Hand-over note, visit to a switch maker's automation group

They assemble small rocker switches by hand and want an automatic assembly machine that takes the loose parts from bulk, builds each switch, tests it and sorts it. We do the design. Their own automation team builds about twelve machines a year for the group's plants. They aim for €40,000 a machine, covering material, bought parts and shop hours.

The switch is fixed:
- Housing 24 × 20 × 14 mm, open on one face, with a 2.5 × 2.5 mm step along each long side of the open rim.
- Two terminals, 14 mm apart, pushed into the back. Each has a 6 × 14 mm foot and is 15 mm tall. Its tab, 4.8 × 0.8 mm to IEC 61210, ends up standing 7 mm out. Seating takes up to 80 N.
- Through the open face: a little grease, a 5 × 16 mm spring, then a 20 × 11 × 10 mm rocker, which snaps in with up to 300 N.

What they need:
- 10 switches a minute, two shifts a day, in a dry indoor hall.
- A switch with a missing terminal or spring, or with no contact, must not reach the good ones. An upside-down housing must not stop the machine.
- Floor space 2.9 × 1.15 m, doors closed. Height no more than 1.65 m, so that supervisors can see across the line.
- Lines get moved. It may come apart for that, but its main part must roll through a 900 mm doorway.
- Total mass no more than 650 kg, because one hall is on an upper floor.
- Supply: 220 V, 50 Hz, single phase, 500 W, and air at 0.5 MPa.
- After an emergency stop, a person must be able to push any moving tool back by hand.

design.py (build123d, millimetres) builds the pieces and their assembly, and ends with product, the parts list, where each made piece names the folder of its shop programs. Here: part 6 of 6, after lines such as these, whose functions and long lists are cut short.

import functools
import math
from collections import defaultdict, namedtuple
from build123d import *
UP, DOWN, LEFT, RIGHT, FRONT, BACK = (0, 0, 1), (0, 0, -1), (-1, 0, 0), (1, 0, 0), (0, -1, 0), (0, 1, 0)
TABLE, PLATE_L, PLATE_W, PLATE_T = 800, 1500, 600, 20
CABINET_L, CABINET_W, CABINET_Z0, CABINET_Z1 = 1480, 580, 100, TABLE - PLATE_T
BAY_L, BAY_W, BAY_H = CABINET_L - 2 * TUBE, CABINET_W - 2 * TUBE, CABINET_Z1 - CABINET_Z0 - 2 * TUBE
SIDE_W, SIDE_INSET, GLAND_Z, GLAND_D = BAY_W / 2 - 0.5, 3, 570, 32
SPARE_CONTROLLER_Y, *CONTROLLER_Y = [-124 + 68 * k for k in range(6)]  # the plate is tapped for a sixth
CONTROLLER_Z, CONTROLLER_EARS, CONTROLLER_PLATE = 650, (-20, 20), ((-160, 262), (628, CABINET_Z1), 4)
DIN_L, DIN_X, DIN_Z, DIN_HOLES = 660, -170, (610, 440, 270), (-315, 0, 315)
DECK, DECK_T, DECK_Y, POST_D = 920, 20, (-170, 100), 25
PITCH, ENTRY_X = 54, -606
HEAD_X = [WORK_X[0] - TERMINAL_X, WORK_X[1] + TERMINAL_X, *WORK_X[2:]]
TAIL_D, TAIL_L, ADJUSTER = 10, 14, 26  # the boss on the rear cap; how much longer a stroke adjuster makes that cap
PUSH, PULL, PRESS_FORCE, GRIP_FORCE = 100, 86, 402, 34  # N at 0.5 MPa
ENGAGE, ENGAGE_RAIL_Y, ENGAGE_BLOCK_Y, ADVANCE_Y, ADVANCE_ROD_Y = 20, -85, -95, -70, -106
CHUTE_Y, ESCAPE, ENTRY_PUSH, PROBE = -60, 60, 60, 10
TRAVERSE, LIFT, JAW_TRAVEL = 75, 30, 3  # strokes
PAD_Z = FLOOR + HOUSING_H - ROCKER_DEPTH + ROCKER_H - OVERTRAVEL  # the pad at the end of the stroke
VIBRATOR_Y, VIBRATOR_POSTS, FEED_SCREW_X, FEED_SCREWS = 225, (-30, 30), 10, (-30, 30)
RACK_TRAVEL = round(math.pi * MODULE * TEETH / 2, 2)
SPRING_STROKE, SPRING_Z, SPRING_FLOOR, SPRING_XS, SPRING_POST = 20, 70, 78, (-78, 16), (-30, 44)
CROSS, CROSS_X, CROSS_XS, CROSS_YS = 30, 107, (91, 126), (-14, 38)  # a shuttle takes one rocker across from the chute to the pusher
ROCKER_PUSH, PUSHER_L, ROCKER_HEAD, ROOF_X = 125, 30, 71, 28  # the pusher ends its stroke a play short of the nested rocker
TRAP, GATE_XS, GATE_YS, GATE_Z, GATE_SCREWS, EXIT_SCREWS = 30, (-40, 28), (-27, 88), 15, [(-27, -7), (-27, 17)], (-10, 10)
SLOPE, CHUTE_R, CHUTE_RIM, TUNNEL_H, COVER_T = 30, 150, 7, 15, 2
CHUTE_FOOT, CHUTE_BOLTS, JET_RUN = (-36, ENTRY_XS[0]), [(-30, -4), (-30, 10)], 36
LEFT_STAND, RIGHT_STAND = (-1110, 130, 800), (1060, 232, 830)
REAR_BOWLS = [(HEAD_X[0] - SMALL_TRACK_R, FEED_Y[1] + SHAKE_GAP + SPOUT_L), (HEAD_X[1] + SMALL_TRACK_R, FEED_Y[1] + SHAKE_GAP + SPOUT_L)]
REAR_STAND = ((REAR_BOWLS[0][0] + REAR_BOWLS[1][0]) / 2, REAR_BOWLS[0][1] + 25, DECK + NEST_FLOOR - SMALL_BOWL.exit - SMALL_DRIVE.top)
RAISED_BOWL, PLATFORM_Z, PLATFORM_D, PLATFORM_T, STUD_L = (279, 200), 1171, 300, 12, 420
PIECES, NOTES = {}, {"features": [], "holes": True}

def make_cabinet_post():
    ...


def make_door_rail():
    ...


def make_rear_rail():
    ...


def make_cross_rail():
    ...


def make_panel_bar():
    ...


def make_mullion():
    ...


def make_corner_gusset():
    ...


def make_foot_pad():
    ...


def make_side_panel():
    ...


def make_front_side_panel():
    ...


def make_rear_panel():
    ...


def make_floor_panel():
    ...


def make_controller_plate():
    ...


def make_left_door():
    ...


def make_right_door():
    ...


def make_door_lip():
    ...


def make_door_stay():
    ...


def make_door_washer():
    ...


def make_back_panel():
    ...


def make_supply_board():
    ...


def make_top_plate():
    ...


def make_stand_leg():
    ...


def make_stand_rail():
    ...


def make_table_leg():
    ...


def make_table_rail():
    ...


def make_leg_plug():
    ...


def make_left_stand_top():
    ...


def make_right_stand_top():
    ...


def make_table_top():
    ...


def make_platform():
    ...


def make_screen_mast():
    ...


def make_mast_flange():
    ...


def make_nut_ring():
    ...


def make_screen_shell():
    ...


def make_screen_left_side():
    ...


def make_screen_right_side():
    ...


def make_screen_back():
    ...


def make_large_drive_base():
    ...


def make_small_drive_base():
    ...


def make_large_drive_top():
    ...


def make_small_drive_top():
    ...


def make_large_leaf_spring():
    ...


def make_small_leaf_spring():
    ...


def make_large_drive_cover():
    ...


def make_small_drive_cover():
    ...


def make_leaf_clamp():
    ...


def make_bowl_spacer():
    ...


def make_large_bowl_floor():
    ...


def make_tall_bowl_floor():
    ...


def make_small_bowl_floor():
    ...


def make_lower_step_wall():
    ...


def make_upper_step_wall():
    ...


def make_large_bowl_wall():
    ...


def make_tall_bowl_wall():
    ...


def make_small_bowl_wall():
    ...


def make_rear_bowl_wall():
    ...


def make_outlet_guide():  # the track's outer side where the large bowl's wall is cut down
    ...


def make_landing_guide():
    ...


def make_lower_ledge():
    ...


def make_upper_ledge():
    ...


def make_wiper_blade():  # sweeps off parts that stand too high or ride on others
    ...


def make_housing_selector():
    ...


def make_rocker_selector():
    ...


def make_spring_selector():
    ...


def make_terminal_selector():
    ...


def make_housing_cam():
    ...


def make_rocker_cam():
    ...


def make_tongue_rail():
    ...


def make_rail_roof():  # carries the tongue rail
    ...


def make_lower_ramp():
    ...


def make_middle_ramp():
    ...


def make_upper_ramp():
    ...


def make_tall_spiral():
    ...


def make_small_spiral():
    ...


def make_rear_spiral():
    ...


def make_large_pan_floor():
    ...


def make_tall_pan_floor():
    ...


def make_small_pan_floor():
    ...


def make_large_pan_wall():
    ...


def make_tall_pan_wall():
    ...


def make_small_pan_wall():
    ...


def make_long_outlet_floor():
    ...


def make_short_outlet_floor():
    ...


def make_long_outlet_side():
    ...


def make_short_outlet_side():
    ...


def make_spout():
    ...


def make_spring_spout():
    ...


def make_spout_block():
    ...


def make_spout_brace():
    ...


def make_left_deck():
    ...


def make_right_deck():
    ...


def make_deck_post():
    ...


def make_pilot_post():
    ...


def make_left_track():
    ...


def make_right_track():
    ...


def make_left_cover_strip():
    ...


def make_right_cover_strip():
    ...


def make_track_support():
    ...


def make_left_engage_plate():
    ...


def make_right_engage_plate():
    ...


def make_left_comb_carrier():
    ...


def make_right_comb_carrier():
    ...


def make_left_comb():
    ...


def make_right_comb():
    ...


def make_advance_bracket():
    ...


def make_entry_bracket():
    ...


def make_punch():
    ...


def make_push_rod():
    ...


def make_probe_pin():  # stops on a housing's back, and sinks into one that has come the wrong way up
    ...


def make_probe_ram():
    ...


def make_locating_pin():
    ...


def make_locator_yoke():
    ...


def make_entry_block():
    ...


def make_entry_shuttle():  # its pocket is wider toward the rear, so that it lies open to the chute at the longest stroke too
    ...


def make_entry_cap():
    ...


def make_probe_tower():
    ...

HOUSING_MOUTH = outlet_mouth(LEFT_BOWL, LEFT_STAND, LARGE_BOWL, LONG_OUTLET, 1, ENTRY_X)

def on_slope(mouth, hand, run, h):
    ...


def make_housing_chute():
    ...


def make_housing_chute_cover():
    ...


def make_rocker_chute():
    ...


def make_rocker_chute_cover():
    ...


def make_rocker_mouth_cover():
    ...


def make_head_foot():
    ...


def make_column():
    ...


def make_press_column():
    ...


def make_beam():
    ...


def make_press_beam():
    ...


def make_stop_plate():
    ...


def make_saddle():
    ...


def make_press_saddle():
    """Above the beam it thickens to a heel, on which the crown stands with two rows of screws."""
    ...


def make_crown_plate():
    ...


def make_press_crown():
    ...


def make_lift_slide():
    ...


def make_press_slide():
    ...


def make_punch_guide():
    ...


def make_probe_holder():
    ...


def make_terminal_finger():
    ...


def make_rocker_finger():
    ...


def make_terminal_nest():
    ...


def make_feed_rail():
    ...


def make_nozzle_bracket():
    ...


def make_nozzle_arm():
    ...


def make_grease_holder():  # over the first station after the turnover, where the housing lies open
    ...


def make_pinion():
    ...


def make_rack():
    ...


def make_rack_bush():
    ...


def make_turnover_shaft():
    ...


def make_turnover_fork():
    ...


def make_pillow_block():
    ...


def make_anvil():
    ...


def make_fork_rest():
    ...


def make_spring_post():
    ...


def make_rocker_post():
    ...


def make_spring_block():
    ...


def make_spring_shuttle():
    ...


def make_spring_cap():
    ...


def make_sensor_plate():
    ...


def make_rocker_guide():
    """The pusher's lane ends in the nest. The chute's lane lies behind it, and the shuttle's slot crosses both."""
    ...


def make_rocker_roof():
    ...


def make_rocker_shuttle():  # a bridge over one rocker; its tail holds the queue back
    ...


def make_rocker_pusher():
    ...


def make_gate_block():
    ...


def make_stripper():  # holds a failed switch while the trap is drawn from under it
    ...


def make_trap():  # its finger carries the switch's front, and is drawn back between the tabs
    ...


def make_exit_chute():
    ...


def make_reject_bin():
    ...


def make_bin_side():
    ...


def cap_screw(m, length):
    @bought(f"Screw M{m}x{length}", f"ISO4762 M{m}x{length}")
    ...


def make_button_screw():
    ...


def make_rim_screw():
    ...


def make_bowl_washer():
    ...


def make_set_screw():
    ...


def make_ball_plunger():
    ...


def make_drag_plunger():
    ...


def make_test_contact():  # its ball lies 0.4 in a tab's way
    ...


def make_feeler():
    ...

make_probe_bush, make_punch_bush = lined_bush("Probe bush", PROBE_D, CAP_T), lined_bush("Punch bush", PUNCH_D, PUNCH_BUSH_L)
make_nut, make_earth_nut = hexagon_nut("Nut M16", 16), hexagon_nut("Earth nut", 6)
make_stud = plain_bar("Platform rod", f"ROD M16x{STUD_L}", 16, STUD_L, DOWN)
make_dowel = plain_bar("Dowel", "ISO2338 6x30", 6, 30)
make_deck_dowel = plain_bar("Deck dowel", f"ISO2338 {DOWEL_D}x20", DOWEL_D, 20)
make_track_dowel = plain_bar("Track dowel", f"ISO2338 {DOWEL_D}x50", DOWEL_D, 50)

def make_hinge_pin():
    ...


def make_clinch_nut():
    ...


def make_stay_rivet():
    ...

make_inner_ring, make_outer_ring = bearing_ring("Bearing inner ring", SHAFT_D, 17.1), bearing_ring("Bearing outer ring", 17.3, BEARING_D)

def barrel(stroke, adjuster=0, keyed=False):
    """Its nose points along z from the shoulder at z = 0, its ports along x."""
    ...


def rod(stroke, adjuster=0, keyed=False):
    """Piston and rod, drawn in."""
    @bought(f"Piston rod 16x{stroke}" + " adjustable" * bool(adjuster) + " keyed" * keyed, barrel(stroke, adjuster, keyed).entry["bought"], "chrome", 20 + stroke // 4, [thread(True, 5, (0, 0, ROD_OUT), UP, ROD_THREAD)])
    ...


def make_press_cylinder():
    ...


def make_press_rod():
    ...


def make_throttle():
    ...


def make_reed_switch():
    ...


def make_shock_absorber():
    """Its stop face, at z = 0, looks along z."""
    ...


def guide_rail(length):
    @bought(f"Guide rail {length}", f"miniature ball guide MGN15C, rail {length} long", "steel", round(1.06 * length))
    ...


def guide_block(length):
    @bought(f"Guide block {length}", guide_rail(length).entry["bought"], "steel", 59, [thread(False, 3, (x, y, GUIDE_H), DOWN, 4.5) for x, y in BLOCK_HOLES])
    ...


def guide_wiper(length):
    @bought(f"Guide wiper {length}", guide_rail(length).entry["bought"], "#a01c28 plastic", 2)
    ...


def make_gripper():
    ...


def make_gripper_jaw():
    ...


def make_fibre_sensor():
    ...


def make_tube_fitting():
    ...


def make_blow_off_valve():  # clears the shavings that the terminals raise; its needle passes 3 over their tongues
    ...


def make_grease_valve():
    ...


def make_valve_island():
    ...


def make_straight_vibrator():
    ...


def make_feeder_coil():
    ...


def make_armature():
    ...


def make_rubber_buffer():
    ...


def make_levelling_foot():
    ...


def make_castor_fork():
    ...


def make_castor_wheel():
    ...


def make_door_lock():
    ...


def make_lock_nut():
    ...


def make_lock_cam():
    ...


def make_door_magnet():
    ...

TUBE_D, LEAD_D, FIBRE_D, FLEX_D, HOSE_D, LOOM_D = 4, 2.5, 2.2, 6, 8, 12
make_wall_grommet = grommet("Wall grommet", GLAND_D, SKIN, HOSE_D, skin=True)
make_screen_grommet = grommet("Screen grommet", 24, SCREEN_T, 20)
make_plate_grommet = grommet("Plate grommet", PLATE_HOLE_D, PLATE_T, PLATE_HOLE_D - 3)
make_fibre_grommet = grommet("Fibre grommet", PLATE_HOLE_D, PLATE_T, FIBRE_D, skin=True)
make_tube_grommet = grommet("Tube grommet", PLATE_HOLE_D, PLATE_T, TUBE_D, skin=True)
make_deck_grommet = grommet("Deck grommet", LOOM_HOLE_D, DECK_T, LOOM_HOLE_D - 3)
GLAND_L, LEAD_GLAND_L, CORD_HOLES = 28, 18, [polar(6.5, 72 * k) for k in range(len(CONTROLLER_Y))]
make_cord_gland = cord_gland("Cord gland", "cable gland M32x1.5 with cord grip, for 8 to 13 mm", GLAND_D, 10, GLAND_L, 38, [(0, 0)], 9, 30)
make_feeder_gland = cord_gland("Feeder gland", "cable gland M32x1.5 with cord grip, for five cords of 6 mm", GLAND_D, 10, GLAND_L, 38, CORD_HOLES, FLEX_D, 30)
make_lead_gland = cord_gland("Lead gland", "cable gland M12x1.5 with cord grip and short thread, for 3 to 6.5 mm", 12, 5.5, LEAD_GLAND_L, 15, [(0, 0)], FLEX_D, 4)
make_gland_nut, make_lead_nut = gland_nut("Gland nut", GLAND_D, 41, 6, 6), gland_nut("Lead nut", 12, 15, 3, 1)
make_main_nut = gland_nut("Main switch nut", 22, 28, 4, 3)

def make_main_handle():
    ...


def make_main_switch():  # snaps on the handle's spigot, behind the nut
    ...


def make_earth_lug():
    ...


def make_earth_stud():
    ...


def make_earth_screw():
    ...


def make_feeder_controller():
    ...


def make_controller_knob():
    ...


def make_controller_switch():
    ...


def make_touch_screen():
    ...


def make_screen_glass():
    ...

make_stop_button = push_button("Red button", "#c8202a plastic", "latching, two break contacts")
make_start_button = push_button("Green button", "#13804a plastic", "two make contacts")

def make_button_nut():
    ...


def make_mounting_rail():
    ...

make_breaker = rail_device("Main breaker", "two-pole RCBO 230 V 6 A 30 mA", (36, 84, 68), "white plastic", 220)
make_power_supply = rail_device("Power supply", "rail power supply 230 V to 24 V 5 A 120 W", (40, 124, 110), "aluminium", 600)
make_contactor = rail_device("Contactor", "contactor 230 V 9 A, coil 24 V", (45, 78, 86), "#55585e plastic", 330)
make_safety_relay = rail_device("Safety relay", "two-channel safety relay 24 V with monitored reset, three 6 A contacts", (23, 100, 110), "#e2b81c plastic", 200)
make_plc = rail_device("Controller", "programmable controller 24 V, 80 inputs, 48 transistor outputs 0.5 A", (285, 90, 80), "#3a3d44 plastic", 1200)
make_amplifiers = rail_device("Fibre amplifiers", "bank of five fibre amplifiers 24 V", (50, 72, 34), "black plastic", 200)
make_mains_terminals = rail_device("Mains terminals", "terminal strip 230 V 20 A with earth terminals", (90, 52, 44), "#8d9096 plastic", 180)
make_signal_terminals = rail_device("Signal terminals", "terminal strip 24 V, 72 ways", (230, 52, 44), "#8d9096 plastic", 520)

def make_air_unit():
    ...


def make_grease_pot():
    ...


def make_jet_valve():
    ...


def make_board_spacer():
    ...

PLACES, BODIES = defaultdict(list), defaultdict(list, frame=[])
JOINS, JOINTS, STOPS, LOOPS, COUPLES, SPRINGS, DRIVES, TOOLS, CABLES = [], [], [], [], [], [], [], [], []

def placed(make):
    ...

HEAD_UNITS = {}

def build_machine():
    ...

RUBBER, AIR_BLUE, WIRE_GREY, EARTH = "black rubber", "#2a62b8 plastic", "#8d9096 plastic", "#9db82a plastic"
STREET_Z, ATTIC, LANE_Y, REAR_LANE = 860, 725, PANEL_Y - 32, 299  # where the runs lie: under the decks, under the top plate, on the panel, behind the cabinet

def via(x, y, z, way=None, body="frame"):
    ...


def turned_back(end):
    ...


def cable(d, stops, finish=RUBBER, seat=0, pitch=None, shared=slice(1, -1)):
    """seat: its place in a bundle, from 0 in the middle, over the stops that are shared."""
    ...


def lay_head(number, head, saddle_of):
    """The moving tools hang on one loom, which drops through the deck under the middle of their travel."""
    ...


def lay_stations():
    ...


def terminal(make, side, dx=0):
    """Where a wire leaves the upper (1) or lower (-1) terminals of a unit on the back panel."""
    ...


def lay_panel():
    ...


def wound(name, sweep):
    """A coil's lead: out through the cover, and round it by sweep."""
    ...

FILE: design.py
def lay_feeders():
    wall, gland_y, corner = -CABINET_L / 2, (BAY_W - SIDE_W) / 2, CABINET_W / 2
    for y, (u, v) in zip(CONTROLLER_Y, CORD_HOLES):
        slack, inside = via(wall - 88, (y + 2 * gland_y) / 3, GLAND_Z + 26, DOWN), [(-500, 110, ATTIC - 40), (-310, 170, ATTIC)]
        gland = [via(wall + x, gland_y - u, GLAND_Z + v, RIGHT) for x in (-56, -GLAND_L, 16)]
        cable(FLEX_D, [via(wall - 38, y - 16, CONTROLLER_Z, DOWN), slack, *gland, *(via(a, b - u, c + v) for a, b, c in inside), turned_back(terminal(make_contactor, 1, -8))])
    (lx, ly, lz), (rx, ry, rz), (px, py) = LEFT_STAND, RIGHT_STAND, RAISED_BOWL
    runs = [(4, wound("housing bowl", 570) + [via(lx + 20, ly + 186, lz + 70), via(lx + 100, ly + 232, lz - 10), via(lx + 176, ly + 196, 600, DOWN), via(lx + 176, ly + 196, 60, DOWN), via(lx + 260, ly + 190, 3, RIGHT), via(wall - 6, corner - 10, 120, UP), via(wall - 6, corner - 10, 540, UP)]),
            (0, wound("rocker bowl", 230) + [via(rx - 150, ry + 150, rz + 34), via(rx - 172, ry + 218, rz - 20), via(rx - 196, ry + 204, 700), via(-wall, REAR_LANE, 600, LEFT)]),
            (1, wound("spring bowl", 200) + [via(px - 10, py + 166, PLATFORM_Z + 20), via(px - 30, py + 130, 900), via(px - 100, REAR_LANE, 607, LEFT)])]
    for k, name, (x, y), head_x, z in zip((3, 2), ("first terminal bowl", "second terminal bowl"), REAR_BOWLS, HEAD_X, (614, 621)):
        runs.append((k, wound(name, 20) + [via(x - 10, REAR_LANE + 30, REAR_STAND[2] + 30), via(x - 20, REAR_LANE, REAR_STAND[2] - 30, DOWN), via(x - 90, REAR_LANE, z, LEFT)]))
        runs.append((k, [via(head_x, VIBRATOR_Y + 33, DECK + 12, BACK), via(head_x, REAR_LANE + 10, TABLE + 30, DOWN), via(head_x, REAR_LANE + 2, 700), via(head_x - 70, REAR_LANE, z + 14, LEFT)]))
    for n, (k, stops) in enumerate(runs):
        x, y, z = wall - 14 - 6 * (n % 3), CONTROLLER_Y[k] + 8 * (n % 2), 600 + 7 * (n // 3)
        round_corner = [via(wall + 14, REAR_LANE, stops[-1][1][2], LEFT), via(x, corner - 26, z, FRONT), via(x, y + 36, z, FRONT)] if n else []
        cable(FLEX_D, [*stops, *round_corner, via(x, y, CONTROLLER_Z, UP)])


def lay_valve_supply():
    """The safety relay's switched 24 V, to the terminals of both islands and the dump valve"""
    start, end = terminal(make_safety_relay, 1, 6), terminal(make_signal_terminals, 1, 35)
    cable(4, [start, via(start[1][0] + 24, LANE_Y, start[1][2] + 24, RIGHT), via(end[1][0], LANE_Y, DIN_Z[0], DOWN),
              via(end[1][0], LANE_Y - 10, (DIN_Z[0] + DIN_Z[1]) / 2, DOWN), turned_back(end)], WIRE_GREY)


def lay_cables():
    for number, units in HEAD_UNITS.items():
        lay_head(number, *units)
    lay_stations()
    lay_panel()
    lay_feeders()
    lay_valve_supply()


def setters(joint, value):
    return {f"head {n} {joint}": value for n in (1, 2)}


def jaws(value, numbers=(1, 2)):
    return {f"head {n} {side} jaw": value for n in numbers for side in ("front", "rear")}


def in_jet(h):
    """A point on the jet's axis, h above the housing chute's floor."""
    x, z = on_slope(HOUSING_MOUTH, 1, JET_RUN, h)
    return [ENTRY_X + x, CHUTE_Y, DECK + z]

# One cycle. The left comb loads the fork, the fork turns over, and the right comb empties it before it swings back.
# In production the last five moves run beside the first five of the next cycle, which gives about 13 switches a minute.
SHOW = [({"left engage": -ENGAGE, "escapement": -ESCAPE, **setters("lift", LIFT)}, 0.4),
        ({"left advance": PITCH, "entry pusher": ENTRY_PUSH, **jaws(JAW_TRAVEL)}, 0.5),
        ({"locator 1": PROBE, "locator 2": PROBE, **setters("lift", 0), "entry pusher": 0, "head 3 traverse": -TRAVERSE}, 0.4),
        ({"left engage": 0, **setters("traverse", TRAVERSE), "escapement": 0, "head 3 tamper": LIFT}, 0.5),
        ({"left advance": 0, **setters("lift", LIFT), "head 3 tamper": 0, "probe": PROBE}, 0.4),
        ({**jaws(0), "head 3 traverse": 0, "probe": 0}, 0.4),
        ({**setters("lift", 0), "rack": RACK_TRAVEL}, 0.6),
        ({**setters("traverse", 0), "right engage": -ENGAGE, "head 4 lift": LIFT}, 0.4),
        ({**setters("tamper", LIFT), "right advance": PITCH, **jaws(JAW_TRAVEL, [4])}, 0.5),
        ({**setters("tamper", 0), "locator 4": PROBE, "head 4 lift": 0, "rack": 0}, 0.6),
        ({"locator 1": 0, "locator 2": 0, "right engage": 0, "head 4 traverse": TRAVERSE, "spring shuttle": SPRING_STROKE, "rocker shuttle": CROSS}, 0.4),
        ({"right advance": 0, "head 4 lift": LIFT, "rocker pusher": ROCKER_PUSH, "reject trap": -TRAP}, 0.4),
        ({**jaws(0, [4]), "spring shuttle": 0, "rocker pusher": 0}, 0.4),
        ({"head 4 lift": 0, "reject trap": 0, "rocker shuttle": 0}, 0.3),
        ({"head 4 traverse": 0, "locator 4": 0}, 0.4)]

if __name__ == "__main__":
    machine = build_machine()
    lay_cables()
    assembly = Compound(children=[
        *placed(make_cabinet_post),  # Cabinet post
        *placed(make_cross_rail),  # Cross rail
        *placed(make_door_rail),  # Door rail
        *placed(make_rear_rail),  # Rear rail
        *placed(make_foot_pad),  # Foot pad
        *placed(make_floor_panel),  # Floor panel
        *placed(make_mullion),  # Mullion
        *placed(make_panel_bar),  # Panel bar
        *placed(make_rear_panel),  # Rear panel
        *placed(make_front_side_panel),  # Front side panel
        *placed(make_side_panel),  # Side panel
        *placed(make_controller_plate),  # Controller plate
        *placed(make_corner_gusset),  # Corner gusset
        *placed(make_back_panel),  # Back panel
        *placed(make_supply_board),  # Supply board
        *placed(make_door_washer),  # Door washer
        *placed(make_left_door),  # Left door
        *placed(make_door_stay),  # Door stay
        *placed(make_door_lip),  # Door lip
        *placed(make_right_door),  # Right door
        *placed(make_top_plate),  # Top plate
        *placed(make_pilot_post),  # Pilot post
        *placed(make_deck_post),  # Deck post
        *placed(make_left_deck),  # Left deck
        *placed(make_track_support),  # Track support
        *placed(make_locator_yoke),  # Locator yoke
        *placed(make_locating_pin),  # Locating pin
        *placed(make_left_track),  # Left track
        *placed(make_left_cover_strip),  # Left cover strip
        *placed(make_left_engage_plate),  # Left engage plate
        *placed(make_nozzle_bracket),  # Nozzle bracket
        *placed(make_left_comb_carrier),  # Left comb carrier
        *placed(make_left_comb),  # Left comb
        *placed(make_advance_bracket),  # Advance bracket
        *placed(make_nozzle_arm),  # Nozzle arm
        *placed(make_entry_block),  # Entry block
        *placed(make_housing_chute),  # Housing chute
        *placed(make_housing_chute_cover),  # Housing chute cover
        *placed(make_entry_shuttle),  # Entry shuttle
        *placed(make_entry_cap),  # Entry cap
        *placed(make_probe_tower),  # Probe tower
        *placed(make_probe_pin),  # Probe pin
        *placed(make_push_rod),  # Push rod
        *placed(make_entry_bracket),  # Entry bracket
        *placed(make_terminal_nest),  # Terminal nest
        *placed(make_right_deck),  # Right deck
        *placed(make_right_track),  # Right track
        *placed(make_right_cover_strip),  # Right cover strip
        *placed(make_grease_holder),  # Grease holder
        *placed(make_sensor_plate),  # Sensor plate
        *placed(make_right_engage_plate),  # Right engage plate
        *placed(make_right_comb_carrier),  # Right comb carrier
        *placed(make_right_comb),  # Right comb
        *placed(make_rack_bush),  # Rack bush
        *placed(make_turnover_shaft),  # Turnover shaft
        *placed(make_turnover_fork),  # Turnover fork
        *placed(make_pillow_block),  # Pillow block
        *placed(make_fork_rest),  # Fork rest
        *placed(make_spring_post),  # Spring post
        *placed(make_spring_block),  # Spring block
        *placed(make_spring_shuttle),  # Spring shuttle
        *placed(make_spring_cap),  # Spring cap
        *placed(make_rocker_guide),  # Rocker guide
        *placed(make_rocker_pusher),  # Rocker pusher
        *placed(make_rocker_shuttle),  # Rocker shuttle
        *placed(make_rocker_chute),  # Rocker chute
        *placed(make_rocker_chute_cover),  # Rocker chute cover
        *placed(make_rocker_mouth_cover),  # Rocker mouth cover
        *placed(make_gate_block),  # Gate block
        *placed(make_trap),  # Trap
        *placed(make_stripper),  # Stripper
        *placed(make_exit_chute),  # Exit chute
        *placed(make_rocker_post),  # Rocker post
        *placed(make_rocker_roof),  # Rocker roof
        *placed(make_anvil),  # Anvil
        *placed(make_rack),  # Rack
        *placed(make_pinion),  # Pinion
        *placed(make_column),  # Column
        *placed(make_head_foot),  # Head foot
        *placed(make_beam),  # Beam
        *placed(make_saddle),  # Saddle
        *placed(make_punch_guide),  # Punch guide
        *placed(make_stop_plate),  # Stop plate
        *placed(make_lift_slide),  # Lift slide
        *placed(make_terminal_finger),  # Terminal finger
        *placed(make_crown_plate),  # Crown plate
        *placed(make_punch),  # Punch
        *placed(make_probe_ram),  # Probe ram
        *placed(make_probe_holder),  # Probe holder
        *placed(make_press_column),  # Press column
        *placed(make_press_beam),  # Press beam
        *placed(make_press_saddle),  # Press saddle
        *placed(make_press_slide),  # Press slide
        *placed(make_rocker_finger),  # Rocker finger
        *placed(make_press_crown),  # Press crown
        *placed(make_feed_rail),  # Feed rail
        *placed(make_screen_mast),  # Screen mast
        *placed(make_mast_flange),  # Mast flange
        *placed(make_screen_shell),  # Screen shell
        *placed(make_screen_left_side),  # Screen left side
        *placed(make_screen_right_side),  # Screen right side
        *placed(make_nut_ring),  # Nut ring
        *placed(make_screen_back),  # Screen back
        *placed(make_platform),  # Platform
        *placed(make_reject_bin),  # Reject bin
        *placed(make_bin_side),  # Bin side
        *placed(make_left_stand_top),  # Left stand top
        *placed(make_stand_leg),  # Stand leg
        *placed(make_stand_rail),  # Stand rail
        *placed(make_leg_plug),  # Leg plug
        *placed(make_right_stand_top),  # Right stand top
        *placed(make_table_top),  # Table top
        *placed(make_table_leg),  # Table leg
        *placed(make_table_rail),  # Table rail
        *placed(make_large_drive_base),  # Large drive base
        *placed(make_large_leaf_spring),  # Large leaf spring
        *placed(make_leaf_clamp),  # Leaf clamp
        *placed(make_large_drive_top),  # Large drive top
        *placed(make_large_drive_cover),  # Large drive cover
        *placed(make_bowl_spacer),  # Bowl spacer
        *placed(make_large_bowl_floor),  # Large bowl floor
        *placed(make_lower_step_wall),  # Lower step wall
        *placed(make_lower_ramp),  # Lower ramp
        *placed(make_lower_ledge),  # Lower ledge
        *placed(make_landing_guide),  # Landing guide
        *placed(make_upper_step_wall),  # Upper step wall
        *placed(make_middle_ramp),  # Middle ramp
        *placed(make_upper_ledge),  # Upper ledge
        *placed(make_large_bowl_wall),  # Large bowl wall
        *placed(make_outlet_guide),  # Outlet guide
        *placed(make_upper_ramp),  # Upper ramp
        *placed(make_housing_selector),  # Housing selector
        *placed(make_housing_cam),  # Housing cam
        *placed(make_wiper_blade),  # Wiper blade
        *placed(make_large_pan_wall),  # Large pan wall
        *placed(make_large_pan_floor),  # Large pan floor
        *placed(make_long_outlet_floor),  # Long outlet floor
        *placed(make_long_outlet_side),  # Long outlet side
        *placed(make_small_drive_base),  # Small drive base
        *placed(make_small_leaf_spring),  # Small leaf spring
        *placed(make_small_drive_top),  # Small drive top
        *placed(make_small_drive_cover),  # Small drive cover
        *placed(make_small_bowl_floor),  # Small bowl floor
        *placed(make_rear_bowl_wall),  # Rear bowl wall
        *placed(make_rear_spiral),  # Rear spiral
        *placed(make_terminal_selector),  # Terminal selector
        *placed(make_rail_roof),  # Rail roof
        *placed(make_tongue_rail),  # Tongue rail
        *placed(make_small_pan_wall),  # Small pan wall
        *placed(make_small_pan_floor),  # Small pan floor
        *placed(make_spout),  # Spout
        *placed(make_small_bowl_wall),  # Small bowl wall
        *placed(make_small_spiral),  # Small spiral
        *placed(make_spring_selector),  # Spring selector
        *placed(make_spring_spout),  # Spring spout
        *placed(make_spout_block),  # Spout block
        *placed(make_spout_brace),  # Spout brace
        *placed(make_tall_bowl_floor),  # Tall bowl floor
        *placed(make_tall_bowl_wall),  # Tall bowl wall
        *placed(make_tall_spiral),  # Tall spiral
        *placed(make_rocker_selector),  # Rocker selector
        *placed(make_rocker_cam),  # Rocker cam
        *placed(make_tall_pan_wall),  # Tall pan wall
        *placed(make_tall_pan_floor),  # Tall pan floor
        *placed(make_short_outlet_floor),  # Short outlet floor
        *placed(make_short_outlet_side),  # Short outlet side
        *placed(make_nut),  # Nut M16
        *placed(make_levelling_foot),  # Levelling foot
        *placed(make_castor_fork),  # Castor fork
        *placed(make_castor_wheel),  # Castor wheel
        *placed(make_main_handle),  # Main switch handle
        *placed(make_main_nut),  # Main switch nut
        *placed(make_main_switch),  # Main switch
        *placed(make_feeder_gland),  # Feeder gland
        *placed(make_gland_nut),  # Gland nut
        *placed(make_wall_grommet),  # Wall grommet
        *placed(make_cord_gland),  # Cord gland
        *placed(make_feeder_controller),  # Feeder controller
        *placed(make_controller_knob),  # Controller knob
        *placed(make_controller_switch),  # Controller switch
        *placed(make_button_screw),  # Button screw M4x8
        *placed(make_mounting_rail),  # Mounting rail
        *placed(make_breaker),  # Main breaker
        *placed(make_power_supply),  # Power supply
        *placed(make_contactor),  # Contactor
        *placed(make_safety_relay),  # Safety relay
        *placed(make_plc),  # Controller
        *placed(make_amplifiers),  # Fibre amplifiers
        *placed(make_mains_terminals),  # Mains terminals
        *placed(make_signal_terminals),  # Signal terminals
        *placed(make_air_unit),  # Air unit
        *placed(make_grease_pot),  # Grease pot
        *placed(make_earth_stud),  # Earth stud
        *placed(make_earth_lug),  # Earth lug
        *placed(make_earth_nut),  # Earth nut
        *placed(make_board_spacer),  # Board spacer
        *placed(make_earth_screw),  # Earth screw
        *placed(make_door_magnet),  # Door magnet
        *placed(make_stay_rivet),  # Stay rivet
        *placed(make_hinge_pin),  # Hinge pin
        *placed(make_door_lock),  # Door lock
        *placed(make_lock_nut),  # Lock nut
        *placed(make_lock_cam),  # Lock cam
        *placed(make_fibre_grommet),  # Fibre grommet
        *placed(make_tube_grommet),  # Tube grommet
        *placed(make_plate_grommet),  # Plate grommet
        *placed(barrel(100)),  # Cylinder 16x100
        *placed(rod(100)),  # Piston rod 16x100
        *placed(make_reed_switch),  # Reed switch
        *placed(make_throttle),  # Throttle
        *placed(make_deck_grommet),  # Deck grommet
        *placed(make_track_dowel),  # Track dowel
        *placed(make_deck_dowel),  # Deck dowel
        *placed(barrel(10, ADJUSTER)),  # Cylinder 16x10 adjustable
        *placed(rod(10, ADJUSTER)),  # Piston rod 16x10 adjustable
        *placed(make_drag_plunger),  # Drag plunger
        *placed(guide_rail(80)),  # Guide rail 80
        *placed(guide_block(80)),  # Guide block 80
        *placed(guide_wiper(80)),  # Guide wiper 80
        *placed(barrel(20)),  # Cylinder 16x20
        *placed(rod(20)),  # Piston rod 16x20
        *placed(guide_rail(130)),  # Guide rail 130
        *placed(guide_block(130)),  # Guide block 130
        *placed(guide_wiper(130)),  # Guide wiper 130
        *placed(barrel(60)),  # Cylinder 16x60
        *placed(rod(60)),  # Piston rod 16x60
        *placed(make_shock_absorber),  # Shock absorber
        *placed(make_blow_off_valve),  # Blow-off valve
        *placed(make_probe_bush),  # Probe bush
        *placed(make_fibre_sensor),  # Fibre sensor
        *placed(make_valve_island),  # Valve island
        *placed(make_grease_valve),  # Grease valve
        *placed(make_test_contact),  # Test contact
        *placed(make_ball_plunger),  # Ball plunger
        *placed(make_set_screw),  # Set screw M5x8
        *placed(make_inner_ring),  # Bearing inner ring
        *placed(make_outer_ring),  # Bearing outer ring
        *placed(barrel(20, ADJUSTER)),  # Cylinder 16x20 adjustable
        *placed(rod(20, ADJUSTER)),  # Piston rod 16x20 adjustable
        *placed(make_tube_fitting),  # Tube fitting
        *placed(barrel(125, ADJUSTER)),  # Cylinder 16x125 adjustable
        *placed(rod(125, ADJUSTER)),  # Piston rod 16x125 adjustable
        *placed(barrel(30)),  # Cylinder 16x30
        *placed(rod(30)),  # Piston rod 16x30
        *placed(make_punch_bush),  # Punch bush
        *placed(barrel(75)),  # Cylinder 16x75
        *placed(rod(75)),  # Piston rod 16x75
        *placed(make_gripper),  # Gripper
        *placed(make_gripper_jaw),  # Gripper jaw
        *placed(barrel(30, ADJUSTER)),  # Cylinder 16x30 adjustable
        *placed(rod(30, ADJUSTER)),  # Piston rod 16x30 adjustable
        *placed(make_dowel),  # Dowel
        *placed(barrel(30, keyed=True)),  # Cylinder 16x30 keyed
        *placed(rod(30, keyed=True)),  # Piston rod 16x30 keyed
        *placed(make_feeler),  # Feeler
        *placed(guide_rail(170)),  # Guide rail 170
        *placed(guide_block(170)),  # Guide block 170
        *placed(guide_wiper(170)),  # Guide wiper 170
        *placed(make_press_cylinder),  # Press cylinder
        *placed(make_press_rod),  # Press rod
        *placed(make_straight_vibrator),  # Straight vibrator
        *placed(make_clinch_nut),  # Clinch nut
        *placed(make_screen_grommet),  # Screen grommet
        *placed(make_touch_screen),  # Touch screen
        *placed(make_screen_glass),  # Screen glass
        *placed(make_stop_button),  # Red button
        *placed(make_start_button),  # Green button
        *placed(make_button_nut),  # Button nut
        *placed(make_stud),  # Platform rod
        *placed(make_jet_valve),  # Jet valve
        *placed(make_rubber_buffer),  # Rubber buffer
        *placed(make_feeder_coil),  # Feeder coil
        *placed(make_armature),  # Armature
        *placed(make_lead_gland),  # Lead gland
        *placed(make_lead_nut),  # Lead nut
        *placed(make_bowl_washer),  # Bowl washer
        *placed(make_rim_screw),  # Button screw M6x12
        *placed(cap_screw(3, 6)),  # Screw M3x6
        *placed(cap_screw(3, 8)),  # Screw M3x8
        *placed(cap_screw(3, 10)),  # Screw M3x10
        *placed(cap_screw(3, 12)),  # Screw M3x12
        *placed(cap_screw(4, 10)),  # Screw M4x10
        *placed(cap_screw(4, 12)),  # Screw M4x12
        *placed(cap_screw(4, 14)),  # Screw M4x14
        *placed(cap_screw(4, 16)),  # Screw M4x16
        *placed(cap_screw(4, 20)),  # Screw M4x20
        *placed(cap_screw(4, 25)),  # Screw M4x25
        *placed(cap_screw(4, 30)),  # Screw M4x30
        *placed(cap_screw(5, 16)),  # Screw M5x16
        *placed(cap_screw(5, 20)),  # Screw M5x20
        *placed(cap_screw(5, 25)),  # Screw M5x25
        *placed(cap_screw(5, 35)),  # Screw M5x35
        *placed(cap_screw(5, 40)),  # Screw M5x40
        *placed(cap_screw(5, 55)),  # Screw M5x55
        *placed(cap_screw(5, 70)),  # Screw M5x70
        *placed(cap_screw(5, 75)),  # Screw M5x75
        *placed(cap_screw(5, 90)),  # Screw M5x90
        *placed(cap_screw(5, 95)),  # Screw M5x95
        *placed(cap_screw(6, 10)),  # Screw M6x10
        *placed(cap_screw(6, 20)),  # Screw M6x20
        *placed(cap_screw(6, 25)),  # Screw M6x25
        *placed(cap_screw(6, 30)),  # Screw M6x30
        *placed(cap_screw(6, 35)),  # Screw M6x35
        *placed(cap_screw(8, 16)),  # Screw M8x16
        *placed(cap_screw(8, 20)),  # Screw M8x20
        *placed(cap_screw(8, 25)),  # Screw M8x25
        *placed(cap_screw(8, 30)),  # Screw M8x30
        *placed(cap_screw(8, 35)),  # Screw M8x35
        *placed(cap_screw(10, 20)),  # Screw M10x20
        *placed(cap_screw(10, 30)),  # Screw M10x30
    ])

    product = {
        "name": "In-line switch assembly machine",
        "yearly": 12,
        "pieces": PIECES,
        "bodies": BODIES,
        # Every screw, nose and rod end on a slide or in a bowl drive is set with medium thread locker
        "joins": JOINS,
        "joints": JOINTS,
        "stops": STOPS,
        "loops": LOOPS,
        "couples": COUPLES,
        "springs": SPRINGS,
        # What stands on two dowels is lined up and screwed down first; the dowel holes are then drilled and reamed through both pieces
        "tolerances": {"together": [["Top plate", "Head foot"], ["Left deck", "Entry block"], ["Left deck", "Terminal nest"],
                                    ["Left deck", "Left track"], ["Right deck", "Right track"]]},
        # A cylinder is rated by its working stroke at 0.5 MPa; it pushes with 100 N and pulls with 86 N. The bowls' torques are estimates
        "drives": DRIVES,
        "tools": TOOLS,
        # 220 V 6 A: mains cord, main switch, terminals, RCBO; from there the power supply, and through the contactor the five feeder controllers.
        #   Each controller drives one bowl's coil (60 W); the two of the rear bowls also drive a straight vibrator (15 W).
        # 24 V 5 A: power supply, supply board. F1 1 A controller; F2 1 A screen; F3 1 A reed switches and fibre amplifiers;
        #   F4 2 A through the safety relay: one lead to the contactor's coil, one to the signal terminals for the valve coils and the dump valve.
        # Earth: from the terminals to a stud on the back panel, to a screw in the cabinet's frame, and in each coil's three-core lead to its core.
        # Each cylinder has two tubes to its 5/2 valve and two switch leads to the sockets under that valve; the grippers, the grease
        #   valve and the blow-off have tubes only, and are timed. One multicore takes each island to the signal terminals and the controller.
        # Inputs that fail a switch: the entry probe's end switch (housing the wrong way up), head 3's two feelers (a terminal is missing),
        #   the fibre at the spring, and the two test contacts (no current from tab to tab). The heads pass it by, and the trap drops it.
        # The red buttons latch, and open both channels of the safety relay, which drops the valves, the air and the feeders. No check valve
        #   traps air, so every slide can then be pushed back by hand. The relay closes again only when both are released and the green button
        #   is pressed and let go (monitored reset); the air then comes up slowly, and a second press, on a controller input, starts the cycle.
        # Air at 0.5 MPa: hose, filter regulator with soft-start dump valve, then both islands, the grease pot and the jet on the chute.
        "cables": CABLES,
        "order": machine.steps,
        "show": [{"move": move, "seconds": seconds} for move, seconds in SHOW],
        # The jet on the housing chute is the only air passage in a made piece; the others lie in bought valves, tubes and cylinders
        "spec": {"grams": 530000, "volts": 220, "watts": 500,
                 "flows": [{"of": "air", "bar": 5, "in": in_jet(-2), "out": in_jet(TUNNEL_H / 2), "bore": 4}],
                 "work": [{"drive": "rack", "by": "fluid", "out": "turnover", "travel": 180, "newtons": 1000, "rated": PUSH}],
                 "loads": [{"on": "Press slide-1", "newtons": PRESS_FORCE, "way": UP, "at": [HEAD_X[3], TRAVERSE, DECK + PAD_Z + LIFT]}]},
    }
